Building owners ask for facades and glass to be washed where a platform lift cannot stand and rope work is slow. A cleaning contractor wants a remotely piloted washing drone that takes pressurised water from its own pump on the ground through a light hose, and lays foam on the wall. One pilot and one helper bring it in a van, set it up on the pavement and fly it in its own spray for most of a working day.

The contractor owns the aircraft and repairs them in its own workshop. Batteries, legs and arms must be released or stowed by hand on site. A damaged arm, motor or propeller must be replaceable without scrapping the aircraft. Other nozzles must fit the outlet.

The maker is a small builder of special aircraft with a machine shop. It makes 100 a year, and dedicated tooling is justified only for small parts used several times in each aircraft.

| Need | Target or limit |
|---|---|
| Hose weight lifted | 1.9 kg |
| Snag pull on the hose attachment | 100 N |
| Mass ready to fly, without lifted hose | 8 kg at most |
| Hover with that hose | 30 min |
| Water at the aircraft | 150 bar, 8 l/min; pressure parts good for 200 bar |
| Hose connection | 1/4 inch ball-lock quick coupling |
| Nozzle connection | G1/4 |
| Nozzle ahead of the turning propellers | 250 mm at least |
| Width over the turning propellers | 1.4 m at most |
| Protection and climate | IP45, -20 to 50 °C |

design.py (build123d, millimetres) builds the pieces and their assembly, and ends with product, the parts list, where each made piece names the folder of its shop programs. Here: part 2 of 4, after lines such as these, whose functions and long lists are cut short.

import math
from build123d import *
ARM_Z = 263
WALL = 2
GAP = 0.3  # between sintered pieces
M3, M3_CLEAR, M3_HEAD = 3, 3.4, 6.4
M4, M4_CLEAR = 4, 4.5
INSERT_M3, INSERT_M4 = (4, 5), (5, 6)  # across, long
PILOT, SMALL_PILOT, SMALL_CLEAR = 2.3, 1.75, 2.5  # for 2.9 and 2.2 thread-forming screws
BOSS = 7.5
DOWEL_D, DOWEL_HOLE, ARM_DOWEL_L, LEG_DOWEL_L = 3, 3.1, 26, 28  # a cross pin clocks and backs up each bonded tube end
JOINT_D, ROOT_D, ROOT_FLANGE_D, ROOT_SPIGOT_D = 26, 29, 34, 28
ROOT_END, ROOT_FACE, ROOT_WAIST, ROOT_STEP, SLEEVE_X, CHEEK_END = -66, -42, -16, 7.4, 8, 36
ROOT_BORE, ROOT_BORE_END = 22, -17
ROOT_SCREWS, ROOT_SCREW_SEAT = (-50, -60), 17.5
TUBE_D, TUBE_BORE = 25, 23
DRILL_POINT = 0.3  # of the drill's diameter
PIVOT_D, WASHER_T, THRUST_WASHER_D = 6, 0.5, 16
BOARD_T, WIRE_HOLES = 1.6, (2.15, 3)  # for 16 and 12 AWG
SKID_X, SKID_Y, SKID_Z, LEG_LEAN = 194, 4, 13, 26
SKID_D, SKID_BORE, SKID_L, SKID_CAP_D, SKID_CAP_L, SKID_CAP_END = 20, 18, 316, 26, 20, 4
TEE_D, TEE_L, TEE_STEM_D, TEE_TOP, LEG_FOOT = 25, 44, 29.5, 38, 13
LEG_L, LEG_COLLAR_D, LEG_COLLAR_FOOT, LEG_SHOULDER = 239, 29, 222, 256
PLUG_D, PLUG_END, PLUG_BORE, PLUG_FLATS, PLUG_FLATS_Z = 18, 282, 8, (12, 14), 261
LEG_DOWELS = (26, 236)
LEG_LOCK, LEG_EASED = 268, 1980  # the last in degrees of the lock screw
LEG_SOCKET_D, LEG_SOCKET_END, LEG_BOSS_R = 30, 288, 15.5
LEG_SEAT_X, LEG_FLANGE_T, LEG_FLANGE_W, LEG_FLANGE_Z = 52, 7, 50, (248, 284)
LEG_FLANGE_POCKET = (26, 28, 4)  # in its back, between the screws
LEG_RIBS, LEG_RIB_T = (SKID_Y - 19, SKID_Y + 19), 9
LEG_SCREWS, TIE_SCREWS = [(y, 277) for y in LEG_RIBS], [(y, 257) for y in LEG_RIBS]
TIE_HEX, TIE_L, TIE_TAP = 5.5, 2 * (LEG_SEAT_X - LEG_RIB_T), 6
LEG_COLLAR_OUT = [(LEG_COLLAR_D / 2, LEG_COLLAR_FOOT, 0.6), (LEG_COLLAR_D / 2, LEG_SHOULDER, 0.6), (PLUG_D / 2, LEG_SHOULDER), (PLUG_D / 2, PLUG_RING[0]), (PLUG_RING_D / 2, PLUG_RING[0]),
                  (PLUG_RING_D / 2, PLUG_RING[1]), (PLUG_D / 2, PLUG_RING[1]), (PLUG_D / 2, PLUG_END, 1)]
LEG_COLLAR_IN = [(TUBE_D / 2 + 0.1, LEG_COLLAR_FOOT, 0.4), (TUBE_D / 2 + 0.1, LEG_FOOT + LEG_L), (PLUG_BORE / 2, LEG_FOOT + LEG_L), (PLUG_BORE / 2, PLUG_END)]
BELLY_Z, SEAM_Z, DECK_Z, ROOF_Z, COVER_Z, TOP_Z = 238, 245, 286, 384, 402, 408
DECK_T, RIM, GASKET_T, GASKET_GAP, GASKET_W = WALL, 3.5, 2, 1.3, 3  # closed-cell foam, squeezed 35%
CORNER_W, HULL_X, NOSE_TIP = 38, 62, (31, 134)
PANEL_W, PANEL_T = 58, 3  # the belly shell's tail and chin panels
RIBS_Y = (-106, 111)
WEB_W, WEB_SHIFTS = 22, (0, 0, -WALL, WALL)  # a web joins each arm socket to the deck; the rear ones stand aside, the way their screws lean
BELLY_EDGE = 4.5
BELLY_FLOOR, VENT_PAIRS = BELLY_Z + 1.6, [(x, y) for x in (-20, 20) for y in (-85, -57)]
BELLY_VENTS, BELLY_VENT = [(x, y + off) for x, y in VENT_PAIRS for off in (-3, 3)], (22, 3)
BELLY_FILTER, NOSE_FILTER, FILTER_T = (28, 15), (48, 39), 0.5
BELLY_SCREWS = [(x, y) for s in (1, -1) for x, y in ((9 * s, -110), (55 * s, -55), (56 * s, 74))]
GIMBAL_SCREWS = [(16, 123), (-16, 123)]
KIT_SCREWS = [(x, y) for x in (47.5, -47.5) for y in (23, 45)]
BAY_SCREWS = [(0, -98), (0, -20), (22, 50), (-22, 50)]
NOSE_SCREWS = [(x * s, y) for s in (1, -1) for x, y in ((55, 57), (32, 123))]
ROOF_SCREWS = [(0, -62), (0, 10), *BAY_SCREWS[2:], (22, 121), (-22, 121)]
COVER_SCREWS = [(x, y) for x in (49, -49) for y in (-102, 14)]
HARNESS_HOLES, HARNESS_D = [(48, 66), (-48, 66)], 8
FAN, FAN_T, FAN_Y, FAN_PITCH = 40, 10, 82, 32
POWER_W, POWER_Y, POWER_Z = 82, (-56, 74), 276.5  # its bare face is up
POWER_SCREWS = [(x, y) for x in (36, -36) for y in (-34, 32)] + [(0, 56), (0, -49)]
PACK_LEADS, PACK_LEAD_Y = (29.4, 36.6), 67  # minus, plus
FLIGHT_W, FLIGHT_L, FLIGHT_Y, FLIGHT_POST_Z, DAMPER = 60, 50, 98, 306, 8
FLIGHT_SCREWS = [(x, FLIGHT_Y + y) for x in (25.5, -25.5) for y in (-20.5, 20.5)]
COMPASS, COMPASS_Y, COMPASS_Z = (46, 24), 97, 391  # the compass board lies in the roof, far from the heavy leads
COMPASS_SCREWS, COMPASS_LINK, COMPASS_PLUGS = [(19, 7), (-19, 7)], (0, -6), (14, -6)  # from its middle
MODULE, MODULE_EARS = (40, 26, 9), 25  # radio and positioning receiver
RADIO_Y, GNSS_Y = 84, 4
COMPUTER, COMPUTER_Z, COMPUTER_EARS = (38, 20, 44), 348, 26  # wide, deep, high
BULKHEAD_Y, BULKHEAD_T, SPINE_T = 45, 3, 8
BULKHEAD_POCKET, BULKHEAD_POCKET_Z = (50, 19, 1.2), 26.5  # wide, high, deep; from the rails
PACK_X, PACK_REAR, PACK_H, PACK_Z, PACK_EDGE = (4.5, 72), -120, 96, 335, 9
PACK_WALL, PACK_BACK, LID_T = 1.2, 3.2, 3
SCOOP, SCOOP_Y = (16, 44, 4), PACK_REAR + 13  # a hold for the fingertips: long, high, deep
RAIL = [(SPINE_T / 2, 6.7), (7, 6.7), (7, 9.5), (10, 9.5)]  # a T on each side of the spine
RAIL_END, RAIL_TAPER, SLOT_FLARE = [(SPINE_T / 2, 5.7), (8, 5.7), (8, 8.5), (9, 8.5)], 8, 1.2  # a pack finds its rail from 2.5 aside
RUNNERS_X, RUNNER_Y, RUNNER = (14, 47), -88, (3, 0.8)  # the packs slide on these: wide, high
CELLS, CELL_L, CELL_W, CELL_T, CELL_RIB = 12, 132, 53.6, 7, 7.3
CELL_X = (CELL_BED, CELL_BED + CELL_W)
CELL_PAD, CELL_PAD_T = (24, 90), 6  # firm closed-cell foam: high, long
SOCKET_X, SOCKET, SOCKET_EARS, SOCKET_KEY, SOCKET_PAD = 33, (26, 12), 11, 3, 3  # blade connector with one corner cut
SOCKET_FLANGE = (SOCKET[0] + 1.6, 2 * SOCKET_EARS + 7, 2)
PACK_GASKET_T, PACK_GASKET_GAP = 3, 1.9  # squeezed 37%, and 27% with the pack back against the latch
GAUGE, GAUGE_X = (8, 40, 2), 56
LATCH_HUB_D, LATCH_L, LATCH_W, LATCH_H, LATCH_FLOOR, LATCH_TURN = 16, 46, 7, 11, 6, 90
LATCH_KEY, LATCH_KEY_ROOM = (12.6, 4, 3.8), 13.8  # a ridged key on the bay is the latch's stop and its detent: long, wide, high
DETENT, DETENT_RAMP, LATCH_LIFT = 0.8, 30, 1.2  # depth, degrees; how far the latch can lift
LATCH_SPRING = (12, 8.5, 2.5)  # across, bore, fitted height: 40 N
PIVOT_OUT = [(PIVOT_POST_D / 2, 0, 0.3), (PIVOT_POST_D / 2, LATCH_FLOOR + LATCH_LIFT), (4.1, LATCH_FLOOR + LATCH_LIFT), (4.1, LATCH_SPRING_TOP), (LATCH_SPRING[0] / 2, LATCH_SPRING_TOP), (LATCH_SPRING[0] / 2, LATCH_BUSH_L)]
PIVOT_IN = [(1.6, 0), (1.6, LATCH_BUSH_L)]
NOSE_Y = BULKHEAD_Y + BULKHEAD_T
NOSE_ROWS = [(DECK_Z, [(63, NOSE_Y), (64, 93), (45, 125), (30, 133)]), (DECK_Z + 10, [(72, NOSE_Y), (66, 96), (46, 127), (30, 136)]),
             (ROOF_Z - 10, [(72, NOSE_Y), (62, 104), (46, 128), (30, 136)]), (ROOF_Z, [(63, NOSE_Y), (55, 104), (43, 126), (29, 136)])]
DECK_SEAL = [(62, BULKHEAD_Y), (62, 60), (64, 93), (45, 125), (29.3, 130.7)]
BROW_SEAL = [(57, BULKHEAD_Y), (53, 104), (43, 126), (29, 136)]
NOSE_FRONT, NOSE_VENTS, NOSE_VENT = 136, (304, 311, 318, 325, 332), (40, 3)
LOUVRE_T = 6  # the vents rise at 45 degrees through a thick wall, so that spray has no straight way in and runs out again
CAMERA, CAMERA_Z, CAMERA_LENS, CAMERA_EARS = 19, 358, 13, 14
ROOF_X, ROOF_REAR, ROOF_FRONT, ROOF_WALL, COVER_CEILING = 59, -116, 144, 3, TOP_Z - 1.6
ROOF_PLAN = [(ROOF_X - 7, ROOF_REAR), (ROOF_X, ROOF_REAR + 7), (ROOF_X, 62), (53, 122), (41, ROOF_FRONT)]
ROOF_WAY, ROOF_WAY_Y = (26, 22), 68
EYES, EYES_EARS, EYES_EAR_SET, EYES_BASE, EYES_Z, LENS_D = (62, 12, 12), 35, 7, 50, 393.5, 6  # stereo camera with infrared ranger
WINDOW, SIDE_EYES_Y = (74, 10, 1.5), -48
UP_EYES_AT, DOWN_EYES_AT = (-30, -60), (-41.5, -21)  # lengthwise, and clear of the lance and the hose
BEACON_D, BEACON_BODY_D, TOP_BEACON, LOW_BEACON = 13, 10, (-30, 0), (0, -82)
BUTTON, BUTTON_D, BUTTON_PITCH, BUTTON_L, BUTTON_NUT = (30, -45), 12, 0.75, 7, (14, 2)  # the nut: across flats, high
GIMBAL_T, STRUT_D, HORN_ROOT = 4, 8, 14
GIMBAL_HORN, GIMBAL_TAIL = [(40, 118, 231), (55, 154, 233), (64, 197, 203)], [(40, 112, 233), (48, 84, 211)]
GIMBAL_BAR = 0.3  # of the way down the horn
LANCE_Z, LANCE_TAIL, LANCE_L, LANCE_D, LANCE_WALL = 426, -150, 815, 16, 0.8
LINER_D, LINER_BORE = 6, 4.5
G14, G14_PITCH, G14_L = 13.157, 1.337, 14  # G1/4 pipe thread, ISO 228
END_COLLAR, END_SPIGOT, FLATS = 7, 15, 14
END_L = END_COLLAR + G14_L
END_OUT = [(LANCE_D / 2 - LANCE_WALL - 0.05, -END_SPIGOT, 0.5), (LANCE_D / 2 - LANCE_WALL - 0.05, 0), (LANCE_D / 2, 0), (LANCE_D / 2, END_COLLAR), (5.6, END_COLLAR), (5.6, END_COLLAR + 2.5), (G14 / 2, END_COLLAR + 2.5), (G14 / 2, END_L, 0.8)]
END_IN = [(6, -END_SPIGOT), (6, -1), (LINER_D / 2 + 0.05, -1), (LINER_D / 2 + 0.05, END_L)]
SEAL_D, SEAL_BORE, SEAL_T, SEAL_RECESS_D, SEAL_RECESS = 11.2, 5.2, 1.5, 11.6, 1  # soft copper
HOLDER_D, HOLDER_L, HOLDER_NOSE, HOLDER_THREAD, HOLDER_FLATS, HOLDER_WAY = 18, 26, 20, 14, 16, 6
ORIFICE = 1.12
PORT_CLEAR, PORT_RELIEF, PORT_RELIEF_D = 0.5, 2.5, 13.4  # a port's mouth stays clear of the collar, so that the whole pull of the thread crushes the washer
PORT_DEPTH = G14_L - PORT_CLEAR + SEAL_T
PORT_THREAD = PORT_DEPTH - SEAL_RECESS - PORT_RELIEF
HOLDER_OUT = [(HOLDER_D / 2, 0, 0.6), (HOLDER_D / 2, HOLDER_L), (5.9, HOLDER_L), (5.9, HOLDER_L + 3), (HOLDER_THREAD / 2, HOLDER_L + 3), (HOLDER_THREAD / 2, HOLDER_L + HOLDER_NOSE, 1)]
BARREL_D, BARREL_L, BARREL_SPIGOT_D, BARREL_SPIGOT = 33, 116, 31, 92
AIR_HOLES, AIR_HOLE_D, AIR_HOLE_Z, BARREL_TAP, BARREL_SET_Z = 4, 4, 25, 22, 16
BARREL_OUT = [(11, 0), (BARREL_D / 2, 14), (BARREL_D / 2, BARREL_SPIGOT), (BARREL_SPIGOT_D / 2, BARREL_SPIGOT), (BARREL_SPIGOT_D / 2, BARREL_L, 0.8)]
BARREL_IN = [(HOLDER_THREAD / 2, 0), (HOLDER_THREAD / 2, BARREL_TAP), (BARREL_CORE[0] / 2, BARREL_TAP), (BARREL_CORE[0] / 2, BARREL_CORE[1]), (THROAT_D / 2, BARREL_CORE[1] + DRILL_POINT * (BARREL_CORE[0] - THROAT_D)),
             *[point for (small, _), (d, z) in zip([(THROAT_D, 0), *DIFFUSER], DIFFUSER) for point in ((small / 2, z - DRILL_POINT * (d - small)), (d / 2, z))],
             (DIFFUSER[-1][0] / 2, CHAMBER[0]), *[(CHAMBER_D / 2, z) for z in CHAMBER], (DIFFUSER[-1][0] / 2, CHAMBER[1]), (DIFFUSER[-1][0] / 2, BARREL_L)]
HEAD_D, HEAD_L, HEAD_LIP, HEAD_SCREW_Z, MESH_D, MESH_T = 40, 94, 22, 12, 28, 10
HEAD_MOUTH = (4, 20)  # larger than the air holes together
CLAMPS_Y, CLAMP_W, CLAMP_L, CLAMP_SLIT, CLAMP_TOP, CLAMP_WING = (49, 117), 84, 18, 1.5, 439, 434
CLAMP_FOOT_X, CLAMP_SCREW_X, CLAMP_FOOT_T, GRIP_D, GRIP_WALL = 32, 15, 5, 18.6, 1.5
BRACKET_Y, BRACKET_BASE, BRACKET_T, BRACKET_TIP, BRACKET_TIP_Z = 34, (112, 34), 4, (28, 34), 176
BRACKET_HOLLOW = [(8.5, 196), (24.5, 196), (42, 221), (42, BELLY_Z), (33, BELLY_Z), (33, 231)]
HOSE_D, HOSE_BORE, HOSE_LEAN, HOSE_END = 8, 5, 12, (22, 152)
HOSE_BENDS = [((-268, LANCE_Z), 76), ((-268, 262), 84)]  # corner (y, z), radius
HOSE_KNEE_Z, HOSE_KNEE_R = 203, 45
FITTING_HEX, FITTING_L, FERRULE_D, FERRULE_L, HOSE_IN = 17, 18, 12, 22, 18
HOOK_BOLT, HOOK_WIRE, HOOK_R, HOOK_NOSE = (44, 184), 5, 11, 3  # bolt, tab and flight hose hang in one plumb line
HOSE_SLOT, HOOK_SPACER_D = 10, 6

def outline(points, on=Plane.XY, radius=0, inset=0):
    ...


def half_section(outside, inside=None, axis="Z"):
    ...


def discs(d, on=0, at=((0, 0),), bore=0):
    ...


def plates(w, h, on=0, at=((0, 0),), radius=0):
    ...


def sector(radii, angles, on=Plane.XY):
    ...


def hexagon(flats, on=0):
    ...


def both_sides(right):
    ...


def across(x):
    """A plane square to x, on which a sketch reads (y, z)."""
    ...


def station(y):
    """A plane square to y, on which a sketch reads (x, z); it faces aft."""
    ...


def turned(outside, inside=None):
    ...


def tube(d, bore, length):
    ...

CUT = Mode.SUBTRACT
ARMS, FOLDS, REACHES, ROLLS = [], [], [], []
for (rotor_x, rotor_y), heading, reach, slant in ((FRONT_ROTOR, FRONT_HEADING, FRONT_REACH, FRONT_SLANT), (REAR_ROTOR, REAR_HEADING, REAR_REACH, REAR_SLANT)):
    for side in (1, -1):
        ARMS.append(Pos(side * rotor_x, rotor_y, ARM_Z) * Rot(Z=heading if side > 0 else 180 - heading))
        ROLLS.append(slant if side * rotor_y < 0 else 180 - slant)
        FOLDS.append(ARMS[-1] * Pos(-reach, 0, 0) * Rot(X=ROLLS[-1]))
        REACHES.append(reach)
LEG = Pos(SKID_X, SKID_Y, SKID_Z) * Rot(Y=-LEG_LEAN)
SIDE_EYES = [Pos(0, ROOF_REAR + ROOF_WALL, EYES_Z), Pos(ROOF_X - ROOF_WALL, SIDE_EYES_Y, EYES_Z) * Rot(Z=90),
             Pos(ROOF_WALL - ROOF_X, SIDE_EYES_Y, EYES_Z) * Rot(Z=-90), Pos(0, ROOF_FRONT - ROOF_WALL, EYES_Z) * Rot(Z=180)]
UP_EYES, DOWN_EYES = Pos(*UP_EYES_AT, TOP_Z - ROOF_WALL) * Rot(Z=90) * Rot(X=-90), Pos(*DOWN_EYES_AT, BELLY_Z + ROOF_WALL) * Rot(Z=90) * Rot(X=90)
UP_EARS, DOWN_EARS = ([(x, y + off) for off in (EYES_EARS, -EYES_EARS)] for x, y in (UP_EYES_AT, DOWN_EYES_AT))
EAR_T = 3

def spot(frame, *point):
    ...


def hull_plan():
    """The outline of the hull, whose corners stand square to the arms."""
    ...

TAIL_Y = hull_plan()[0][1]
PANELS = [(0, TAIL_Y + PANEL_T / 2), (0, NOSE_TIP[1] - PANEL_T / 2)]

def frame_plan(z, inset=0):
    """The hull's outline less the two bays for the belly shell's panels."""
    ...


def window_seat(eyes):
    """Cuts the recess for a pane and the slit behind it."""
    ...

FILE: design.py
# ---------------------------------------------------------------- legs
def make_leg_socket():
    """In the aircraft's coordinates, on its right side."""
    low, high = LEG_FLANGE_Z
    mouth, lock = Plane(LEG * Pos(0, 0, LEG_SHOULDER)), Plane(LEG * Pos(LEG_BOSS_R, 0, LEG_LOCK) * Rot(Y=90))
    face, room, step = LEG_SEAT_X + LEG_FLANGE_T, [flats + GAP for flats in PLUG_FLATS], PLUG_FLATS_Z - LEG_SHOULDER + 0.6
    with BuildPart() as socket:
        extrude(plates(LEG_FLANGE_W, high - low, across(LEG_SEAT_X), [(SKID_Y, (low + high) / 2)], 4), LEG_FLANGE_T)
        extrude(discs(LEG_SOCKET_D, mouth), LEG_SOCKET_END - LEG_SHOULDER)
        extrude(outline([(face, low), (face + 16, low), (face + 19, high - 8), (face, high)], station(SKID_Y)), 11, both=True)
        extrude(discs(10, lock), -5)
        extrude(plates(*LEG_FLANGE_POCKET[:2], across(LEG_SEAT_X), [(SKID_Y, (low + high) / 2)], 4), LEG_FLANGE_POCKET[2], mode=CUT)
        extrude(discs(PLUG_D + GAP, mouth), step, mode=CUT)
        extrude(plates(*room, mouth.offset(step), radius=0.6), PLUG_END + 1 - LEG_SHOULDER - step, mode=CUT)
        loft([plates(room[0] + 1.6, room[1] + 1.6, mouth.offset(step), radius=3.4), plates(*room, mouth.offset(step + 1.2), radius=0.6)], mode=CUT)
        loft([discs(PLUG_D + 2, mouth), discs(PLUG_D + GAP, mouth.offset(0.8))], mode=CUT)
        extrude(discs(INSERT_M4[0], lock), -INSERT_M4[1], mode=CUT)
        extrude(discs(M4_CLEAR, lock), -LEG_BOSS_R, mode=CUT)
        extrude(discs(M3_CLEAR, across(LEG_SEAT_X), LEG_SCREWS + TIE_SCREWS), LEG_FLANGE_T, mode=CUT)
    return socket.part


def make_leg_collar():
    with BuildPart() as collar:
        revolve(half_section(LEG_COLLAR_OUT, LEG_COLLAR_IN), Axis.Z)
        # The oblong keeps the skid from twisting. It enters two ways round, and either way the lock screw finds a hole.
        with BuildSketch(Plane.XY.offset(PLUG_FLATS_Z)):
            Circle(PLUG_D)
            Rectangle(*PLUG_FLATS, mode=CUT)
        extrude(amount=PLUG_END - PLUG_FLATS_Z, mode=CUT)
        extrude(discs(DOWEL_HOLE, across(0), [(0, LEG_LOCK), (0, LEG_DOWELS[1])]), LEG_COLLAR_D, both=True, mode=CUT)
    return collar.part


def make_leg_tube():
    with BuildPart() as leg:
        extrude(discs(TUBE_D, LEG_FOOT, bore=TUBE_BORE), LEG_L)
        extrude(discs(DOWEL_HOLE, across(0), [(0, z) for z in LEG_DOWELS]), TUBE_D, both=True, mode=CUT)
    return leg.part


def make_leg_tie():
    """It joins the lower screws of the two leg sockets, so that a landing doesn't spread the frame."""
    hole = [(M3 / 2, 0), (M3 / 2, TIE_TAP), (1.25, TIE_TAP), (1.25, TIE_TAP + 2), (0, TIE_TAP + 2.75)]
    with BuildPart() as tie:
        extrude(hexagon(TIE_HEX), TIE_L)
        revolve(half_section(hole), Axis.Z, mode=CUT)
        revolve(half_section([(r, TIE_L - z) for r, z in reversed(hole)]), Axis.Z, mode=CUT)
    return tie.part


def make_skid_tee():
    with BuildPart() as tee:
        extrude(discs(TEE_D, station(0)), TEE_L / 2, both=True)
        chamfer(tee.edges().filter_by(GeomType.CIRCLE), 0.8)
        revolve(half_section([(TEE_D / 2 - 1.5, 0), (TEE_STEM_D / 2, LEG_FOOT), (TEE_STEM_D / 2, TEE_TOP, 0.8)]), Axis.Z)
        extrude(discs(SKID_D + 0.2, station(0)), TEE_L, both=True, mode=CUT)
        extrude(discs(TUBE_D + 0.2, LEG_FOOT), TEE_TOP, mode=CUT)
        extrude(discs(TUBE_BORE - 7), TEE_TOP, mode=CUT)
        extrude(discs(DOWEL_HOLE, across(0), [(0, LEG_DOWELS[0])]), TEE_STEM_D, both=True, mode=CUT)
    return tee.part


def make_skid_cap():
    with BuildPart() as cap:
        extrude(discs(SKID_CAP_D, SKID_CAP_END), -SKID_CAP_L)
        fillet(cap.faces().sort_by(Axis.Z)[-1].edges(), 4)
        extrude(discs(0.97 * SKID_D), -SKID_CAP_L, mode=CUT)
    return cap.part


# ---------------------------------------------------------------- body
def ears(half, y=0):
    return [(half, y), (-half, y)]


FAN_SCREWS = [(s * FAN_PITCH / 2, FAN_Y + s * FAN_PITCH / 2) for s in (1, -1)]
UNDER_DECK = DECK_Z - DECK_T
MODULE_SCREWS = ears(MODULE_EARS, RADIO_Y) + ears(MODULE_EARS, GNSS_Y)


def make_centre_frame():
    height, low, high = DECK_Z - SEAM_Z, *LEG_FLANGE_Z
    with BuildPart() as frame:
        extrude(frame_plan(SEAM_Z), height)
        extrude(frame_plan(SEAM_Z, RIM), height - DECK_T, mode=CUT)
        extrude(frame_plan(SEAM_Z + 3, WALL + 0.2), height - DECK_T - 3, mode=CUT)
        # Cross ribs and sockets carry the arms.
        for y, width in zip(RIBS_Y, (56, 76)):
            extrude(plates(width, WALL, SEAM_Z + 3, [(0, y)]), height - 4)
        extrude(plates(2 * LEG_SEAT_X, 3, POWER_Z + 2.5, [(0, y) for y in LEG_RIBS]), UNDER_DECK - POWER_Z - 2)
        for arm, fold, reach, shift in zip(ARMS, FOLDS, REACHES, WEB_SHIFTS):
            face = Plane(fold * across(ROOT_FACE).location)
            extrude(discs(2 * ROOT_SCREW_SEAT - 0.4, face.offset(-1)), ROOT_END - ROOT_FACE - 1)
            extrude(plates(10, 2 * ROOT_SCREW_SEAT, face.offset(-3)), ROOT_END - ROOT_FACE + 2)
            extrude(plates(WEB_W, 10, Plane(arm * across(ROOT_FACE - reach - 1).location), [(shift, UNDER_DECK - ARM_Z - 4)]), ROOT_END - ROOT_FACE)
        # Each leg socket lies in a niche with a thick back.
        for side in (1, -1):
            extrude(plates(LEG_FLANGE_W + 6, height, across(side * (LEG_SEAT_X - 3)), [(SKID_Y, SEAM_Z + height / 2)]), side * (HULL_X - LEG_SEAT_X + 3))
            extrude(plates(10, height - 1, across(side * LEG_SEAT_X), [(y, SEAM_Z + (height - 1) / 2) for y in LEG_RIBS]), -side * LEG_RIB_T)
            extrude(plates(LEG_FLANGE_W + 1, height, across(side * LEG_SEAT_X), [(SKID_Y, low - 0.5 + height / 2)]), side * 20, mode=CUT)
            extrude(discs(INSERT_M3[0], across(side * LEG_SEAT_X), LEG_SCREWS), -side * (INSERT_M3[1] + 2), mode=CUT)
            extrude(discs(M3_CLEAR, across(side * LEG_SEAT_X), TIE_SCREWS), -side * LEG_RIB_T, mode=CUT)
        extrude(discs(BOSS, SEAM_Z, BELLY_SCREWS + GIMBAL_SCREWS), height - 1)
        extrude(discs(9, SEAM_Z, [p for p in KIT_SCREWS if p[1] > SKID_Y + LEG_FLANGE_W / 2]), height - 1)
        extrude(discs(BOSS, POWER_Z, POWER_SCREWS), DECK_Z - 1 - POWER_Z)
        extrude(discs(BOSS, DECK_Z, FLIGHT_SCREWS), FLIGHT_POST_Z - DECK_Z)
        extrude(discs(6.5, DECK_Z, FAN_SCREWS), -7)
        runner = [(RUNNER_Y, DECK_Z), (BULKHEAD_Y - 2, DECK_Z), (BULKHEAD_Y - 2, DECK_Z + RUNNER[1]), (RUNNER_Y + 6, DECK_Z + RUNNER[1])]
        for x, _ in [p for x in RUNNERS_X for p in ears(x)]:
            extrude(outline(runner, across(x)), RUNNER[0] / 2, both=True)
        extrude(plates(EYES[2] + 1.5, EYES[0] + 2, SEAM_Z, [DOWN_EYES_AT]), BELLY_Z + ROOF_WALL + EYES[1] + 0.5 - SEAM_Z, mode=CUT)
        for fold in FOLDS:
            face = Plane(fold * across(ROOT_FACE).location)
            extrude(discs(ROOT_SPIGOT_D + GAP, face), ROOT_END - ROOT_FACE - 0.5, mode=CUT)
            extrude(discs(ROOT_BORE, face), ROOT_END - ROOT_FACE - 3, mode=CUT)
            loft([discs(ROOT_SPIGOT_D + 1.6, face), discs(ROOT_SPIGOT_D + GAP, face.offset(-0.7))], mode=CUT)
            for up in (1, -1):
                seat, screws = Plane(fold * Pos(0, 0, up * ROOT_SCREW_SEAT)), [(x, 0) for x in ROOT_SCREWS]
                extrude(discs(M3_HEAD, seat, screws), up * 9, mode=CUT)
                extrude(discs(M3_CLEAR, seat, screws), -up * 6, mode=CUT)
        # Ways for air and leads through the deck
        extrude(discs(FAN - 3, DECK_Z, [(0, FAN_Y)]), -DECK_T, mode=CUT)
        extrude(discs(HARNESS_D, DECK_Z, HARNESS_HOLES), -DECK_T, mode=CUT)
        extrude(plates(15, 7, DECK_Z, ears(SOCKET_X, PACK_LEAD_Y), 7), -DECK_T, mode=CUT)
        extrude(discs(M3_CLEAR, DECK_Z, BAY_SCREWS + NOSE_SCREWS), -DECK_T, mode=CUT)
        extrude(discs(PILOT, SEAM_Z, BELLY_SCREWS + GIMBAL_SCREWS), 11, mode=CUT)
        extrude(discs(INSERT_M3[0], SEAM_Z, KIT_SCREWS), INSERT_M3[1] + 1.5, mode=CUT)
        extrude(discs(PILOT, POWER_Z, POWER_SCREWS), 8.5, mode=CUT)
        extrude(discs(INSERT_M3[0], FLIGHT_POST_Z, FLIGHT_SCREWS), -INSERT_M3[1] - 1.5, mode=CUT)
        extrude(discs(PILOT, DECK_Z, FAN_SCREWS), -7, mode=CUT)
    return frame.part


BELLY_HEAD = BELLY_Z + 3
RADIO_SEAT = BELLY_Z + 9
DOWN_EAR = BELLY_Z + ROOF_WALL + EYES_EAR_SET


def make_belly_shell():
    rim = SEAM_Z - GASKET_GAP
    with BuildPart() as belly:
        extrude(outline(hull_plan(), BELLY_Z), rim - BELLY_Z)
        chamfer(belly.faces().sort_by(Axis.Z)[0].edges(), BELLY_EDGE)
        loft([outline(hull_plan(), z, inset=inset) for z, inset in ((BELLY_FLOOR, BELLY_EDGE + 1), (rim - WALL, RIM))], ruled=True, mode=CUT)
        extrude(frame_plan(rim, RIM), -WALL, mode=CUT)  # the rim follows the frame's, and carries the gasket on a ledge behind each panel
        extrude(plates(PANEL_W, PANEL_T, rim, PANELS), DECK_Z - rim)
        extrude(plates(PANEL_W - 14, 1, SEAM_Z + 8, [(0, TAIL_Y + 0.5), (0, NOSE_TIP[1] - 0.5)]), 22, mode=CUT)
        extrude(discs(9, BELLY_Z + 1, BELLY_SCREWS + GIMBAL_SCREWS + KIT_SCREWS), SEAM_Z - BELLY_Z - 1)
        extrude(discs(6, BELLY_Z + 1, MODULE_SCREWS), RADIO_SEAT - BELLY_Z - 1)
        extrude(plates(WINDOW[1] + 4, WINDOW[0] + 4, BELLY_Z, [DOWN_EYES_AT], 3), ROOF_WALL)
        window_seat(DOWN_EYES)
        extrude(discs(6, BELLY_Z + ROOF_WALL, DOWN_EARS), DOWN_EAR - BELLY_Z - ROOF_WALL)
        extrude(discs(SMALL_PILOT, DOWN_EAR, DOWN_EARS), -7.3, mode=CUT)
        extrude(discs(SMALL_PILOT, RADIO_SEAT, MODULE_SCREWS), -7.3, mode=CUT)
        extrude(plates(*BELLY_VENT, BELLY_Z, BELLY_VENTS, 3), WALL, mode=CUT)
        extrude(discs(BEACON_BODY_D + 0.2, BELLY_Z, [LOW_BEACON]), WALL, mode=CUT)
        extrude(discs(M3_CLEAR, BELLY_Z, BELLY_SCREWS + GIMBAL_SCREWS + KIT_SCREWS), SEAM_Z - BELLY_Z, mode=CUT)
        extrude(discs(M3_HEAD, BELLY_Z, BELLY_SCREWS), BELLY_HEAD - BELLY_Z, mode=CUT)
    return belly.part


def make_belly_gasket():
    with BuildPart() as gasket:
        extrude(frame_plan(0), GASKET_T)
        extrude(frame_plan(0, RIM), GASKET_T, mode=CUT)
        extrude(discs(9.4, 0, BELLY_SCREWS), GASKET_T, mode=CUT)
    return gasket.part


LATCH_Y = PACK_REAR - GAP
LATCH = Pos(0, LATCH_Y, PACK_Z) * Rot(X=90)
SOCKET_SEAT, COMPUTER_SEAT = NOSE_Y + SOCKET_PAD, NOSE_Y + 5


def keyed(y, centre=(0, 0), side=1, beyond=0):
    """The outline of a battery connector; on the left side it lies turned over, like its pack."""
    x, z = SOCKET[0] / 2, SOCKET[1] / 2
    points = [(x, z - SOCKET_KEY), (x - SOCKET_KEY, z), (-x, z), (-x, -z), (x, -z)]
    return outline([(centre[0] + side * u, centre[1] + side * v) for u, v in points], station(y), inset=-beyond)


def latch_key(frame, play=0):
    """The section of the ridged key, square to the latch's bar."""
    half, top = LATCH_KEY[1] / 2 + play, LATCH_KEY[2] + play / 2
    return outline(both_sides([(half, 0), (half, top - DETENT), (half - DETENT / math.tan(math.radians(DETENT_RAMP)), top)]), Plane(frame * across(0).location))


def make_battery_bay():
    """The spine with its rails, and the bulkhead that carries the battery sockets."""
    length, height = BULKHEAD_Y - LATCH_Y, ROOF_Z - DECK_Z
    rail, rail_end = (both_sides([(x, PACK_Z - z) for x, z in upper] + [(x, PACK_Z + z) for x, z in reversed(upper)]) for upper in (RAIL, RAIL_END))
    windows = [(y, PACK_Z + z) for y in (-92, -40, 12) for z in (-24, 24)]
    sockets = [(x, PACK_Z + z) for x in (SOCKET_X, -SOCKET_X) for z in (SOCKET_EARS, -SOCKET_EARS)]
    computer = [(0, COMPUTER_Z + z) for z in (COMPUTER_EARS, -COMPUTER_EARS)]
    with BuildPart() as bay:
        extrude(outline(both_sides([(plan[0][0], z) for z, plan in NOSE_ROWS]), station(BULKHEAD_Y)), -BULKHEAD_T)
        extrude(plates(SPINE_T, length - 3, DECK_Z, [(0, BULKHEAD_Y - (length - 3) / 2)]), height)
        extrude(plates(44, 25, across(0), windows, 5), SPINE_T, both=True, mode=CUT)
        for side in (1, -1):
            extrude(plates(44, 33, across(side * SPINE_T / 2), [(y, z + math.copysign(4, z - PACK_Z)) for y, z in windows], 5), -side * 2.5, mode=CUT)
        extrude(outline(rail, station(BULKHEAD_Y)), length - RAIL_TAPER)
        loft([outline(rail, station(LATCH_Y + RAIL_TAPER)), outline(rail_end, station(LATCH_Y))], ruled=True)
        extrude(plates(13, 9, station(NOSE_Y), [(0, PACK_Z)], 3), length - 12, mode=CUT)
        for z, rise, screws in ((DECK_Z, 1, BAY_SCREWS), (ROOF_Z, -1, ROOF_SCREWS)):
            extrude(plates(SPINE_T, 9, z, screws[:2]), 12.5 * rise)
            extrude(plates(9, 9, z, screws[2:4], 2), 12 * rise)
            extrude(plates(2 * PACK_X[1], BULKHEAD_T, z, [(0, BULKHEAD_Y + BULKHEAD_T / 2)]), GASKET_GAP * rise, mode=CUT)
        # The nose's side of the bulkhead is thinned between its rim, its middle and the sockets
        extrude(plates(*BULKHEAD_POCKET[:2], station(NOSE_Y), [p for z in (-1, 1) for p in ears(SOCKET_X + 1, PACK_Z + z * BULKHEAD_POCKET_Z)], 4), BULKHEAD_POCKET[2], mode=CUT)
        extrude(discs(6, station(NOSE_Y), computer), NOSE_Y - COMPUTER_SEAT)
        extrude(plates(SOCKET[0] + 4, SOCKET_FLANGE[1], station(NOSE_Y), ears(SOCKET_X, PACK_Z), 3), -SOCKET_PAD)
        extrude(latch_key(LATCH), LATCH_KEY[0] / 2, both=True)
        extrude(discs(PIVOT_D + 0.4, Plane(LATCH)), LATCH_KEY[2], mode=CUT)
        for side in (1, -1):
            extrude(keyed(SOCKET_SEAT, (side * SOCKET_X, PACK_Z), side, GAP / 2), SOCKET_SEAT - BULKHEAD_Y, mode=CUT)
        extrude(discs(SMALL_PILOT, station(SOCKET_SEAT), sockets), 5, mode=CUT)
        extrude(discs(SMALL_PILOT, station(COMPUTER_SEAT), computer), 7.5, mode=CUT)
        extrude(discs(INSERT_M3[0], station(LATCH_Y), [(0, PACK_Z)]), -INSERT_M3[1] - 2, mode=CUT)
        extrude(discs(PILOT, DECK_Z, BAY_SCREWS), 9, mode=CUT)
        extrude(discs(PILOT, ROOF_Z, ROOF_SCREWS[:4]), -9, mode=CUT)
    return bay.part


def make_latch():
    """Its bar lies along x across both batteries; z points aft. Turned, it rides up off the key's ridge against its spring."""
    play = 0.2
    with BuildPart() as latch:
        extrude(plates(LATCH_L, LATCH_W, radius=LATCH_W), LATCH_H)
        fillet(latch.faces().sort_by(Axis.Z)[-1].edges(), 1.5)
        chamfer(latch.faces().sort_by(Axis.Z)[0].edges(), 1.2)  # it draws a proud pack home
        extrude(discs(LATCH_HUB_D), LATCH_H - 2)
        extrude(discs(LATCH_SPRING[0] + 0.4, LATCH_FLOOR), LATCH_H, mode=CUT)
        Hole(PIVOT_D / 2 + 0.1)
        # The key swings in a bow tie, whose flanks are the stops.
        with BuildSketch():
            for angle in (0, -LATCH_TURN):
                Rectangle(LATCH_HUB_D, LATCH_KEY[1] + play / 2, rotation=angle)
            for angle in (0, 180):
                add(sector((1, LATCH_HUB_D), (angle - LATCH_TURN, angle)))
            Circle(LATCH_KEY_ROOM / 2, mode=Mode.INTERSECT)
        extrude(amount=LATCH_KEY[2] - DETENT + play / 4, mode=CUT)
        for angle in (0, -LATCH_TURN):  # it clicks in when shut and when open
            extrude(latch_key(Rot(Z=angle), play / 4), LATCH_KEY[0] / 2 + play, both=True, mode=CUT)
    return latch.part

def make_pivot_bush():
    return turned(PIVOT_OUT, PIVOT_IN)


def nose_plan(row, inset=0):
    z, plan = row
    return outline(both_sides([(plan[0][0], NOSE_Y - 3 * inset), *plan[1:]]), z, inset=inset)


def seal_band(plan, z=0, beyond=0):
    """Where a gasket of the nose lies, and so much beyond it."""
    outer, inner = outline(both_sides(plan), inset=-beyond), outline(both_sides(plan), inset=GASKET_W)
    with BuildSketch(Plane.XY.offset(z)) as band:
        add(outer)
        add(inner, mode=CUT)
    return band.sketch


def make_seal(plan):
    with BuildPart() as gasket:
        extrude(seal_band(plan), GASKET_T)
    return gasket.part


def make_deck_gasket():
    return make_seal(DECK_SEAL)


def make_brow_gasket():
    return make_seal(BROW_SEAL)


def make_cheek_gasket():
    """Between the nose and the bulkhead; y = 0 is the height of the rails."""
    side, end, knee = PACK_X[1], ROOF_Z - PACK_Z - GASKET_GAP, NOSE_ROWS[2][0] - PACK_Z
    slope = side - (end - knee) * 0.9
    halves = [[(side, up * knee), (slope, up * end), (x, up * end), (x, up * (end - GASKET_W)), (slope - 1.5, up * (end - GASKET_W)), (side - GASKET_W, up * (knee - 1.2))]
              for up, x in ((1, BROW_SEAL[0][0] - GASKET_W), (-1, DECK_SEAL[0][0] - GASKET_W))]
    with BuildPart() as gasket:
        extrude(outline([*halves[0], *reversed(halves[1])]), GASKET_T)
    return gasket.part


def make_filter(size):
    with BuildPart() as mesh:
        extrude(plates(*size, radius=3), FILTER_T)
    return mesh.part


CAMERA_SEAT, NOSE_MESH_Z = NOSE_FRONT - 8, NOSE_VENTS[2] + LOUVRE_T


def make_nose_shell():
    with BuildPart() as nose:
        loft([nose_plan(row) for row in NOSE_ROWS], ruled=True)
        skin = nose.part
        loft([nose_plan(row, WALL + 0.3 * (k in (0, 3))) for k, row in enumerate(NOSE_ROWS)], ruled=True, mode=CUT)
        # At the deck and at the roof: lugs for the screws, and a flange with a rebate for the gasket
        for z, screws, plan, rise, lug_h in ((DECK_Z, NOSE_SCREWS, DECK_SEAL, 1, 9), (ROOF_Z, ROOF_SCREWS[4:], BROW_SEAL, -1, 14)):
            for x, y in screws:
                size, lug = ((24, 8), (x + math.copysign(8, x), y)) if abs(x) > 40 else ((8, 24), (x, y + 8))
                extrude(plates(*size, z, [lug], 3), lug_h * rise)
            extrude(seal_band(plan, z, 15), (GASKET_GAP + WALL) * rise)
            extrude(seal_band(plan, z, 20), GASKET_GAP * rise, mode=CUT)
            extrude(discs(PILOT, z, screws), 9 * rise, mode=CUT)
        extrude(discs(6, station(CAMERA_SEAT), ears(CAMERA_EARS, CAMERA_Z)), CAMERA_SEAT - NOSE_FRONT)
        extrude(plates(NOSE_FILTER[0] + 2, NOSE_FILTER[1] + 5, station(NOSE_FRONT), [(0, NOSE_MESH_Z - 1.5)], 3), LOUVRE_T)
        add(skin, mode=Mode.INTERSECT)
        split(bisect_by=station(NOSE_Y + GASKET_GAP), keep=Keep.BOTTOM)
        extrude(discs(CAMERA_LENS + 7, station(NOSE_FRONT), [(0, CAMERA_Z)]), -3, taper=20)
        extrude(discs(CAMERA_LENS + GAP, station(CAMERA_SEAT), [(0, CAMERA_Z)]), -14, mode=CUT)
        extrude(discs(SMALL_PILOT, station(CAMERA_SEAT), ears(CAMERA_EARS, CAMERA_Z)), -7.1, mode=CUT)
        extrude(plates(*NOSE_VENT, station(NOSE_FRONT), [(0, z) for z in NOSE_VENTS], 3), LOUVRE_T * math.sqrt(2), dir=(0, -1, 1), mode=CUT)
    return nose.part


ROOF_FLOOR, ROOF_RIM = ROOF_Z + WALL, COVER_Z - GASKET_GAP
CLAMP_FEET = [p for y in CLAMPS_Y for p in ears(CLAMP_FOOT_X, y)]
EYES_SCREWS = [spot(eyes, x, EYES[1] / 2, EAR_T) for eyes in SIDE_EYES for x in (EYES_EARS, -EYES_EARS)]
UP_EAR = TOP_Z - ROOF_WALL - EYES_EAR_SET - EAR_T
COMPASS_POSTS = [(x, COMPASS_Y + y) for x, y in COMPASS_SCREWS]


def roof_plan(z, inset=0):
    return outline(both_sides(ROOF_PLAN), z, radius=6 - inset if inset < 5 else 1, inset=inset)


def make_roof_tray():
    eyes_screws = [(p.X, p.Y) for p in EYES_SCREWS]
    with BuildPart() as roof:
        extrude(roof_plan(ROOF_Z), ROOF_RIM - ROOF_Z)
        chamfer(roof.faces().sort_by(Axis.Z)[0].edges(), 1.5)
        extrude(roof_plan(ROOF_FLOOR, ROOF_WALL), COVER_Z - ROOF_Z, mode=CUT)
        extrude(discs(BOSS, ROOF_FLOOR, COVER_SCREWS), COVER_Z - ROOF_FLOOR)
        extrude(discs(9, ROOF_FLOOR, CLAMP_FEET), COVER_Z - ROOF_FLOOR)
        extrude(discs(6, ROOF_FLOOR, eyes_screws), EYES_Z - ROOF_FLOOR)
        extrude(discs(6, ROOF_FLOOR, UP_EARS), UP_EAR - ROOF_FLOOR)
        extrude(discs(6, ROOF_FLOOR, COMPASS_POSTS), COMPASS_Z - ROOF_FLOOR)
        for eyes in SIDE_EYES:
            window_seat(eyes)
        extrude(plates(*ROOF_WAY, ROOF_Z, [(0, ROOF_WAY_Y)], 4), WALL, mode=CUT)
        extrude(discs(M3_CLEAR, ROOF_Z, ROOF_SCREWS), WALL, mode=CUT)
        extrude(discs(PILOT, COVER_Z, COVER_SCREWS), -9, mode=CUT)
        extrude(discs(INSERT_M3[0], COVER_Z, CLAMP_FEET), -INSERT_M3[1] - 2, mode=CUT)
        extrude(discs(SMALL_PILOT, EYES_Z, eyes_screws), -7.3, mode=CUT)
        extrude(discs(SMALL_PILOT, UP_EAR, UP_EARS), -7.3, mode=CUT)
        extrude(discs(SMALL_PILOT, COMPASS_Z, COMPASS_POSTS), -5.6, mode=CUT)
    return roof.part


def make_roof_gasket():
    with BuildPart() as gasket:
        extrude(roof_plan(0), GASKET_T)
        extrude(roof_plan(0, ROOF_WALL), GASKET_T, mode=CUT)
    return gasket.part


COVER_HEAD = TOP_Z - 3


def make_roof_cover():
    with BuildPart() as cover:
        extrude(roof_plan(COVER_Z), TOP_Z - COVER_Z)
        chamfer(cover.faces().sort_by(Axis.Z)[-1].edges(), 4)
        loft([roof_plan(COVER_Z, ROOF_WALL), roof_plan(COVER_CEILING, 4.9)], ruled=True, mode=CUT)
        extrude(discs(9, COVER_Z, COVER_SCREWS + CLAMP_FEET), TOP_Z - 1 - COVER_Z)
        extrude(plates(WINDOW[1] + 4, WINDOW[0] + 4, TOP_Z, [UP_EYES_AT], 3), -ROOF_WALL)
        window_seat(UP_EYES)
        extrude(discs(BEACON_BODY_D + 0.2, TOP_Z, [TOP_BEACON]), -WALL, mode=CUT)
        extrude(discs(BUTTON_D + 0.2, TOP_Z, [BUTTON]), -WALL, mode=CUT)
        extrude(discs(M3_CLEAR, TOP_Z, COVER_SCREWS + CLAMP_FEET), COVER_Z - TOP_Z, mode=CUT)
        extrude(discs(M3_HEAD, TOP_Z, COVER_SCREWS), COVER_HEAD - TOP_Z, mode=CUT)
    return cover.part


def make_window():
    with BuildPart() as pane:
        extrude(plates(*WINDOW[:2], radius=WINDOW[1]), WINDOW[2])
    return pane.part


def make_gimbal_bracket():
    """Four horns with eyes for a camera's dampers; the washer flies without the camera."""
    root, knee, tip = map(Vector, GIMBAL_HORN)
    bar = knee + (tip - knee) * GIMBAL_BAR
    with BuildPart() as bracket:
        loft([plates(STRUT_D, deep, station(end.Y), [(end.X, end.Z)], 3.5) for end, deep in ((root, HORN_ROOT - 0.6), (knee, STRUT_D))])
        for a, b in ((knee, tip), map(Vector, GIMBAL_TAIL)):
            extrude(discs(STRUT_D, Plane(a, z_dir=b - a)), (b - a).length)
            extrude(discs(16, across(b.X), [(b.Y, b.Z)]), STRUT_D / 2 + 0.8, both=True)
            extrude(discs(8, across(b.X), [(b.Y, b.Z)]), STRUT_D, both=True, mode=CUT)
        with Locations(knee):
            Sphere(STRUT_D / 2 + 0.6)
        extrude(discs(STRUT_D - 2, across(0), [(bar.Y, bar.Z)]), bar.X)
        extrude(plates(12, 18, BELLY_Z, [(root.X, root.Y - 3)], 3), -HORN_ROOT)
        extrude(plates(root.X, 14, BELLY_Z, [(root.X / 2, GIMBAL_SCREWS[0][1] - 2)]), -2 * GIMBAL_T)
        mirror(about=Plane.YZ)
        extrude(discs(M3_CLEAR, BELLY_Z, GIMBAL_SCREWS), -GIMBAL_T, mode=CUT)
        extrude(discs(M3_HEAD, BELLY_Z - GIMBAL_T, GIMBAL_SCREWS), -GIMBAL_T, mode=CUT)
    return bracket.part


# ---------------------------------------------------------------- battery: the right one, with z = 0 on its rail; turned over, it is the left one
def rail_slot(beyond):
    """The upper half of the slot that takes the rail."""
    return [(PACK_X[0], RAIL[0][1] + beyond), (RAIL[1][0] - beyond, RAIL[1][1] + beyond), (RAIL[2][0] - beyond, RAIL[2][1] + beyond), (RAIL[3][0] + beyond, RAIL[3][1] + beyond)]


def both_ways_up(upper):
    return [*upper, *[(x, -z) for x, z in reversed(upper)]]


def pack_section(y, inset=0):
    (inner, outer), half, slot = PACK_X, PACK_H / 2, rail_slot(GAP)
    if inset:
        slot = [(inner, slot[-1][1]), slot[-1]]
    return outline(both_ways_up([(outer, half - PACK_EDGE), (outer - PACK_EDGE, half), (inner, half), *slot]), station(y), inset=inset)


LID_Y = BULKHEAD_Y - LID_T
CELL_Y = PACK_REAR + PACK_BACK + CELL_RIB


def make_battery_case():
    with BuildPart() as case:
        extrude(pack_section(LID_Y), LID_Y - PACK_REAR)
        rear = case.faces().sort_by(Axis.Y)[0].edges()
        chamfer([e for e in rear if e.center().X > RAIL[3][0] + 1], 2.5)
        extrude(pack_section(LID_Y, PACK_WALL), LID_Y - CELL_Y + CELL_RIB, mode=CUT)
        extrude(plates(1.6, PACK_H - 2, station(CELL_Y), [(22, 0), (48, 0)]), CELL_RIB)
        extrude(plates(SCOOP[0] + 2 * PACK_WALL, SCOOP[1] + 2 * PACK_WALL, across(PACK_X[1]), [(SCOOP_Y, 0)], 4 + PACK_WALL), -SCOOP[2] - PACK_WALL)
        extrude(plates(*SCOOP[:2], across(PACK_X[1]), [(SCOOP_Y, 0)], 4), -SCOOP[2], mode=CUT)
        extrude(plates(GAUGE[0] + GAP, GAUGE[1] + GAP, station(PACK_REAR), [(GAUGE_X, 0)], 3), -GAUGE[2], mode=CUT)
        extrude(discs(3, station(PACK_REAR), [(GAUGE_X, 0)]), -PACK_BACK, mode=CUT)
        extrude(plates(16, 3, station(PACK_REAR), [(38, z) for z in (-18, -9, 0, 9, 18)], 3), -1.5, mode=CUT)
    return case.part


PACK_GASKET = [size + 2 * GASKET_W for size in SOCKET]


def make_battery_lid():
    plug = (SOCKET_X, 0)
    with BuildPart() as lid:
        extrude(pack_section(BULKHEAD_Y), LID_T)
        extrude(pack_section(LID_Y, PACK_WALL + 0.15), 3)
        extrude(pack_section(LID_Y - 3, PACK_WALL + 1.6), -4, mode=CUT)
        extrude(plates(PACK_GASKET[0] + 3, PACK_GASKET[1] + 3, station(BULKHEAD_Y), [plug], 4), LID_T + 0.5)
        extrude(plates(SOCKET[0] + 4, SOCKET[1] + 4, station(BULKHEAD_Y), [plug]), 7)
        extrude(plates(PACK_GASKET[0] + GAP, PACK_GASKET[1] + GAP, station(BULKHEAD_Y), [plug], 3), PACK_GASKET_GAP, mode=CUT)
        extrude(keyed(BULKHEAD_Y, plug, beyond=GAP / 2), 7, mode=CUT)
        loft([outline(both_ways_up(rail_slot(beyond)), station(y)) for y, beyond in ((BULKHEAD_Y, GAP + SLOT_FLARE), (LID_Y + 1, GAP))], ruled=True, mode=CUT)
    return lid.part


def make_pack_gasket():
    """It seals the contacts between the pack and the bulkhead."""
    with BuildPart() as gasket:
        extrude(plates(*PACK_GASKET, radius=3), PACK_GASKET_T)
        extrude(plates(*SOCKET), PACK_GASKET_T, mode=CUT)
    return gasket.part


def make_cell_stack():
    """Twelve pouch cells on edge to the rail, with their tabs forward."""
    middle = sum(CELL_X) / 2
    with BuildPart() as stack:
        extrude(plates(CELL_W, CELL_T - 0.4, station(CELL_Y), [(middle, (k - (CELLS - 1) / 2) * CELL_T) for k in range(CELLS)], 1.5), -CELL_L)
        extrude(plates(CELL_W - 4, CELLS * CELL_T - 2, station(CELL_Y), [(middle, 0)]), -CELL_L)
    return stack.part


def make_cell_pad():
    """Glued between the stack's outer side and the case, it leaves the cells room to swell above and below."""
    with BuildPart() as pad:
        extrude(plates(*CELL_PAD, radius=3), CELL_PAD_T)
    return pad.part


def make_protection_board():
    with BuildPart() as board:
        extrude(plates(48, 66, station(CELL_Y + CELL_L), [(sum(CELL_X) / 2, 0)], 2), -BOARD_T)
        extrude(plates(30, 16, station(CELL_Y + CELL_L + BOARD_T), [(sum(CELL_X) / 2, z) for z in (18, -18)], 1), -3)
    return board.part


# Places, then thickness, height and length: minus and plus; then GND, SCL, SDA and KEY, which make last and break first
BLADES = [([(x - SOCKET_X, 0) for x in PACK_LEADS], 1.2, 7, 8), (ears(7.5) + ears(10.2), 0.6, 4, 6)]
BLADE_FLOAT, PLUG_L = (0.6, 1.2), 12  # the sprung contacts in the slots follow the blades by half of this each way


def make_battery_plug():
    with BuildPart() as plug:
        extrude(keyed(0), PLUG_L)
        for places, thick, high, long in BLADES:
            extrude(plates(thick + BLADE_FLOAT[0], high + BLADE_FLOAT[1], station(0), places), long + 0.5, mode=CUT)
            extrude(plates(thick + BLADE_FLOAT[0] + 1, high + BLADE_FLOAT[1] + 1, station(0), places), 0.8, taper=32, mode=CUT)
    return plug.part


def make_battery_socket():
    seat = SOCKET_SEAT - BULKHEAD_Y
    with BuildPart() as socket:
        extrude(keyed(0), -seat)
        extrude(plates(*SOCKET_FLANGE[:2], station(seat), radius=3), -SOCKET_FLANGE[2])
        for places, thick, high, long in BLADES:
            extrude(plates(thick, high, station(0), places), long)
        chamfer(socket.edges().filter_by(Axis.X).filter_by_position(Axis.Y, -PLUG_L, -1), 1)
        extrude(discs(SMALL_CLEAR, station(seat), [(0, SOCKET_EARS), (0, -SOCKET_EARS)]), -SOCKET_FLANGE[2], mode=CUT)
    return socket.part


def make_charge_gauge():
    with BuildPart() as gauge:
        extrude(plates(*GAUGE[:2], station(0), radius=3), -GAUGE[2])
        extrude(discs(6, station(0)), 0.6)
    return gauge.part


# ---------------------------------------------------------------- boards and bought electrics
def make_power_board():
    with BuildPart() as board:
        extrude(plates(POWER_W, POWER_Y[1] - POWER_Y[0], 0, [(0, sum(POWER_Y) / 2)], 3), BOARD_T)
        with Locations(*POWER_SCREWS):
            Hole(1.6)
        with Locations(*[p for x in PACK_LEADS for p in ears(x, PACK_LEAD_Y)]):
            Hole(WIRE_HOLES[1] / 2)
    return board.part


def make_flight_board():
    with BuildPart() as board:
        extrude(plates(FLIGHT_W, FLIGHT_L, radius=3), BOARD_T)
        with Locations(*[(x, y - FLIGHT_Y) for x, y in FLIGHT_SCREWS]):
            Hole(1.6)
    return board.part


def make_compass_board():
    with BuildPart() as board:
        extrude(plates(*COMPASS, radius=3), BOARD_T)
        with Locations(*COMPASS_SCREWS):
            Hole(SMALL_CLEAR / 2)
    return board.part


def make_damper():
    with BuildPart() as damper:
        extrude(discs(7), DAMPER)
        extrude(discs(M3), -INSERT_M3[1])
        extrude(discs(M3, DAMPER), -5, mode=CUT)
    return damper.part


def make_fan():
    with BuildPart() as fan:
        extrude(plates(FAN, FAN, radius=3), FAN_T)
        extrude(discs(FAN - 3, bore=16), FAN_T, mode=CUT)
        with Locations((0, 0, FAN_T / 2)), PolarLocations(12.3, 7):
            Box(10, 7, 0.8, rotation=(35, 0, 0))
        extrude(plates(FAN - 2, 2), 1)
        with GridLocations(FAN_PITCH, FAN_PITCH, 2, 2):
            Hole(M3_CLEAR / 2)
    return fan.part


def make_module():
    """A shielded radio or receiver, with two ears."""
    with BuildPart() as module:
        extrude(plates(*MODULE[:2], radius=2), MODULE[2])
        extrude(plates(2 * MODULE_EARS + 7, 8, radius=8), EAR_T)
        with Locations(*ears(MODULE_EARS)):
            Hole(SMALL_CLEAR / 2)
    return module.part


def make_vision_computer():
    wide, deep, high = COMPUTER
    with BuildPart() as computer:
        extrude(plates(wide, high, station(0), radius=2), -deep)
        extrude(plates(3, high - 10, station(deep), [(x, -5) for x in range(-15, 16, 5)]), deep - 9, mode=CUT)
        extrude(plates(8, 2 * COMPUTER_EARS + 7, station(0), radius=8), -EAR_T)
        extrude(discs(SMALL_CLEAR, station(0), [(0, COMPUTER_EARS), (0, -COMPUTER_EARS)]), -EAR_T, mode=CUT)
    return computer.part


def make_eyes(ears_face_lens):
    """Two cameras and an infrared ranger between them."""
    long, deep, high = EYES
    with BuildPart() as eyes:
        extrude(plates(long, high, station(0), radius=2), -deep)
        extrude(discs(LENS_D, station(0), ears(EYES_BASE / 2)), -1, mode=CUT)
        extrude(plates(18, LENS_D, station(0), radius=LENS_D), -1, mode=CUT)
        seat = station(EYES_EAR_SET + EAR_T) if ears_face_lens else Plane.XY.moved(Pos(0, deep / 2, 0))
        extrude(plates(2 * EYES_EARS + 6, 7, seat, radius=7), EAR_T)
        extrude(discs(SMALL_CLEAR, seat, ears(EYES_EARS)), EAR_T, mode=CUT)
    return eyes.part


def make_pilot_camera():
    with BuildPart() as camera:
        extrude(plates(CAMERA, CAMERA, station(0), radius=2), 14)
        extrude(plates(2 * CAMERA_EARS + 6, 7, station(0), radius=7), EAR_T)
        extrude(discs(CAMERA_LENS, station(0)), -10)
        extrude(discs(SMALL_CLEAR, station(0), ears(CAMERA_EARS)), EAR_T, mode=CUT)
    return camera.part


def make_beacon():
    with BuildPart() as beacon:
        extrude(discs(BEACON_D), 3.5)
        fillet(beacon.faces().sort_by(Axis.Z)[-1].edges(), 3)
        extrude(discs(BEACON_BODY_D), -6)
    return beacon.part


def make_power_button():
    return turned([(BUTTON_D / 2, -BUTTON_L), (BUTTON_D / 2, 0), (7.5, 0), (7.5, 1.2, 0.5), (4.5, 1.2), (4.5, 2, 0.4)])


def make_button_nut():
    with BuildPart() as nut:
        extrude(hexagon(BUTTON_NUT[0]), BUTTON_NUT[1])
        Hole(BUTTON_D / 2)
    return nut.part


# ---------------------------------------------------------------- washing kit
BRACKET_HEAD = BELLY_Z - BRACKET_T


def make_hose_bracket():
    (wide, deep), middle = BRACKET_BASE, [(0, BRACKET_Y)]
    bolt = [HOOK_BOLT]
    with BuildPart() as bracket:
        extrude(plates(wide, deep, BELLY_Z, middle, 4), -BRACKET_T)
        loft([plates(wide - 4, deep, BRACKET_HEAD, middle, 4), plates(*BRACKET_TIP, BRACKET_TIP_Z, middle, 4)])
        # A V-shaped hollow in each face leaves two legs and a web.
        for face in (1, -1):
            extrude(outline(both_sides([(5, BRACKET_TIP_Z + 20), (30, BRACKET_HEAD - 2)]), station(BRACKET_Y + face * deep / 2), 2), face * (deep / 2 - 2), mode=CUT)
        # Both legs are hollow, and drain into the slot
        for side in (1, -1):
            extrude(outline([(side * x, z) for x, z in BRACKET_HOLLOW], station(BRACKET_Y)), deep / 2 - 2.5, both=True, mode=CUT)
        extrude(discs(3, across(0), [(BRACKET_Y, BRACKET_HOLLOW[0][1] + 1)]), BRACKET_HOLLOW[0][0] + 4, both=True, mode=CUT)
        extrude(plates(HOSE_SLOT, deep + 2, BRACKET_TIP_Z, middle), 46, mode=CUT)
        extrude(discs(M3_HEAD + 0.6, BRACKET_HEAD, KIT_SCREWS), -30, mode=CUT)
        extrude(discs(M3_CLEAR, BRACKET_HEAD, KIT_SCREWS), BRACKET_T, mode=CUT)
        extrude(discs(M4_CLEAR, across(0), bolt), wide, both=True, mode=CUT)
        for side in (1, -1):
            extrude(discs(12, across(side * BRACKET_TIP[0] / 2), bolt), side * wide, mode=CUT)
    return bracket.part


def make_clamp_saddle():
    """z = 0 is the roof."""
    axis, top = LANCE_Z - TOP_Z, LANCE_Z - TOP_Z - CLAMP_SLIT / 2
    with BuildPart() as saddle:
        extrude(plates(CLAMP_W, CLAMP_L, radius=4), top)
        extrude(discs(GRIP_D, station(0), [(0, axis)]), CLAMP_L, both=True, mode=CUT)
        extrude(outline(both_sides([(CLAMP_FOOT_X - 5, 0), (CLAMP_FOOT_X - 5, top - 3), (CLAMP_SCREW_X + 4.5, top - 3), (CLAMP_SCREW_X + 4.5, 6)]), station(0)), CLAMP_L / 2 - 2.5, both=True, mode=CUT)
        extrude(discs(M3_HEAD, CLAMP_FOOT_T, ears(CLAMP_FOOT_X)), top, mode=CUT)
        extrude(discs(M3_CLEAR, 0, ears(CLAMP_FOOT_X)), top, mode=CUT)
        extrude(discs(INSERT_M3[0], top, ears(CLAMP_SCREW_X)), -INSERT_M3[1] - 3, mode=CUT)
    return saddle.part


CLAMP_HEAD = LANCE_Z + 5.5


def make_clamp_cap():
    """z = 0 is the lance's axis."""
    wing, top, seat = CLAMP_WING - LANCE_Z, CLAMP_TOP - LANCE_Z, CLAMP_HEAD - LANCE_Z
    with BuildPart() as cap:
        extrude(outline(both_sides([(CLAMP_W / 2, CLAMP_SLIT / 2), (CLAMP_W / 2, wing), (20, wing), (8, top + 1)]), station(0)), CLAMP_L / 2, both=True)
        fillet(cap.edges().filter_by(Axis.Z), 4)
        extrude(discs(GRIP_D, station(0)), CLAMP_L, both=True, mode=CUT)
        extrude(discs(M3_HEAD, seat, ears(CLAMP_SCREW_X)), top, mode=CUT)
        extrude(discs(M3_CLEAR, 0, ears(CLAMP_SCREW_X)), top, mode=CUT)
        extrude(discs(M3_HEAD, 0, ears(CLAMP_FOOT_X)), top, mode=CUT)  # a key reaches the saddle's screws through these
    return cap.part


def make_lance_sleeve():
    return tube(LANCE_D, LANCE_D - 2 * LANCE_WALL, LANCE_L)


def make_lance_liner():
    return tube(LINER_D, LINER_BORE, LANCE_L + 2 * END_L)


def spanner_flats(flats, z):
    return plates(10, 30, z, ears(flats / 2 + 5))


def make_lance_end():
    with BuildPart() as end:
        revolve(half_section(END_OUT, END_IN), Axis.Z)
        extrude(spanner_flats(FLATS, 1), END_COLLAR - 1, mode=CUT)
    return end.part


ORIFICE_Z = HOLDER_L + HOLDER_NOSE - 3
HOLDER_IN = [(G14 / 2, 0), (G14 / 2, PORT_THREAD), (PORT_RELIEF_D / 2, PORT_THREAD), (PORT_RELIEF_D / 2, PORT_THREAD + PORT_RELIEF), (SEAL_RECESS_D / 2, PORT_THREAD + PORT_RELIEF), (SEAL_RECESS_D / 2, PORT_DEPTH),
             (HOLDER_WAY / 2, PORT_DEPTH), (HOLDER_WAY / 2, ORIFICE_Z - DRILL_POINT * (HOLDER_WAY - ORIFICE)), (ORIFICE / 2, ORIFICE_Z), (ORIFICE / 2, HOLDER_L + HOLDER_NOSE)]


def make_jet_holder():
    with BuildPart() as holder:
        revolve(half_section(HOLDER_OUT, HOLDER_IN), Axis.Z)
        extrude(spanner_flats(HOLDER_FLATS, HOLDER_L - 9), 9, mode=CUT)
    return holder.part


def make_foam_barrel():
    with BuildPart() as barrel:
        revolve(half_section(BARREL_OUT, BARREL_IN), Axis.Z)
        for plane in (across(0), station(0)):
            extrude(discs(AIR_HOLE_D, plane, [(0, AIR_HOLE_Z)]), BARREL_D, both=True, mode=CUT)
        extrude(discs(SMALL_PILOT, across(0), [(0, BARREL_SPIGOT + HEAD_SCREW_Z)]), BARREL_D, both=True, mode=CUT)
        extrude(discs(M3, station(0), [(0, BARREL_SET_Z)]), -BARREL_D, mode=CUT)
    return barrel.part


HEAD_SEAT = BARREL_L - BARREL_SPIGOT
HEAD_SCREW_R = HEAD_D / 2 - 1


def make_fan_head():
    """Holds the mesh against the barrel, and spreads the foam between two lips."""
    socket, lips = BARREL_SPIGOT_D / 2 + 0.15, HEAD_L - HEAD_LIP
    screws, ledge, (slit, mouth) = [(0, HEAD_SCREW_Z)], HEAD_SEAT + MESH_T, HEAD_MOUTH
    with BuildPart() as head:
        revolve(half_section([(BARREL_D / 2 + 1, 0), (HEAD_D / 2, 4), (HEAD_D / 2, 52), (HEAD_D / 2 - 2, lips), (HEAD_D / 2 - 4, HEAD_L)],
                             [(socket, 0, 0.5), (socket, HEAD_SEAT), (MESH_D / 2 + 0.15, HEAD_SEAT), (MESH_D / 2 + 0.15, ledge), (MESH_D / 2 - 2, ledge), (MESH_D / 2 - 2, ledge + 2),
                              (HEAD_D / 2 - 3.5, ledge + 4), (HEAD_D / 2 - 3.5, 58), (mouth / 2, lips - 2), (mouth / 2, lips + 2), (0, lips + 2), (0, HEAD_L)]), Axis.Z)
        extrude(outline(both_sides([(slit / 2, lips), (slit / 2, lips + 4), (12, HEAD_L + 1)]), station(0)), HEAD_D, both=True, mode=CUT)
        with BuildSketch(Plane.XY.offset(24)):
            with PolarLocations(HEAD_D / 2 + 1, 12, 15):
                Circle(2.2)
        extrude(amount=24, mode=CUT)
        extrude(discs(SMALL_PILOT, across(0), screws), HEAD_D, both=True, mode=CUT)
        for side in (1, -1):
            extrude(discs(5, across(side * HEAD_SCREW_R), screws), side * 3, mode=CUT)
    return head.part


LANCE = Pos(0, LANCE_TAIL, LANCE_Z) * Rot(X=-90)  # z runs forward from the sleeve's tail
DROP = Pos(0, *HOSE_END) * Rot(X=180 + HOSE_LEAN)  # z runs down the coupling from the jumper's end


def make_jumper_hose():
    start = LANCE_TAIL - END_COLLAR - PORT_CLEAR - FITTING_L - FERRULE_L + HOSE_IN
    knee = spot(DROP, 0, 0, (HOSE_END[1] - HOSE_KNEE_Z) / math.cos(math.radians(HOSE_LEAN)))
    points = [Vector(0, start, LANCE_Z), *[Vector(0, *corner) for corner, _ in HOSE_BENDS], knee, Vector(0, *HOSE_END)]
    with BuildPart() as hose:
        with BuildLine() as path:
            FilletPolyline(*points, radius=[*[radius for _, radius in HOSE_BENDS], HOSE_KNEE_R])
        sweep(discs(HOSE_D, station(start), [(0, LANCE_Z)], HOSE_BORE), path.line)
    return hose.part


def make_female_fitting():
    """G1/4 nut and ferrule; z = 0 is the nut's mouth."""
    end = FITTING_L + FERRULE_L
    with BuildPart() as fitting:
        extrude(hexagon(FITTING_HEX), FITTING_L)
        extrude(discs(FERRULE_D, FITTING_L), FERRULE_L)
        revolve(half_section([(G14 / 2, 0), (G14 / 2, PORT_DEPTH), (HOSE_BORE / 2, PORT_DEPTH), (HOSE_BORE / 2, end - HOSE_IN), (HOSE_D / 2, end - HOSE_IN), (HOSE_D / 2, end)]), Axis.Z, mode=CUT)
    return fitting.part


TAB_Z = FERRULE_L - HOSE_IN + 6
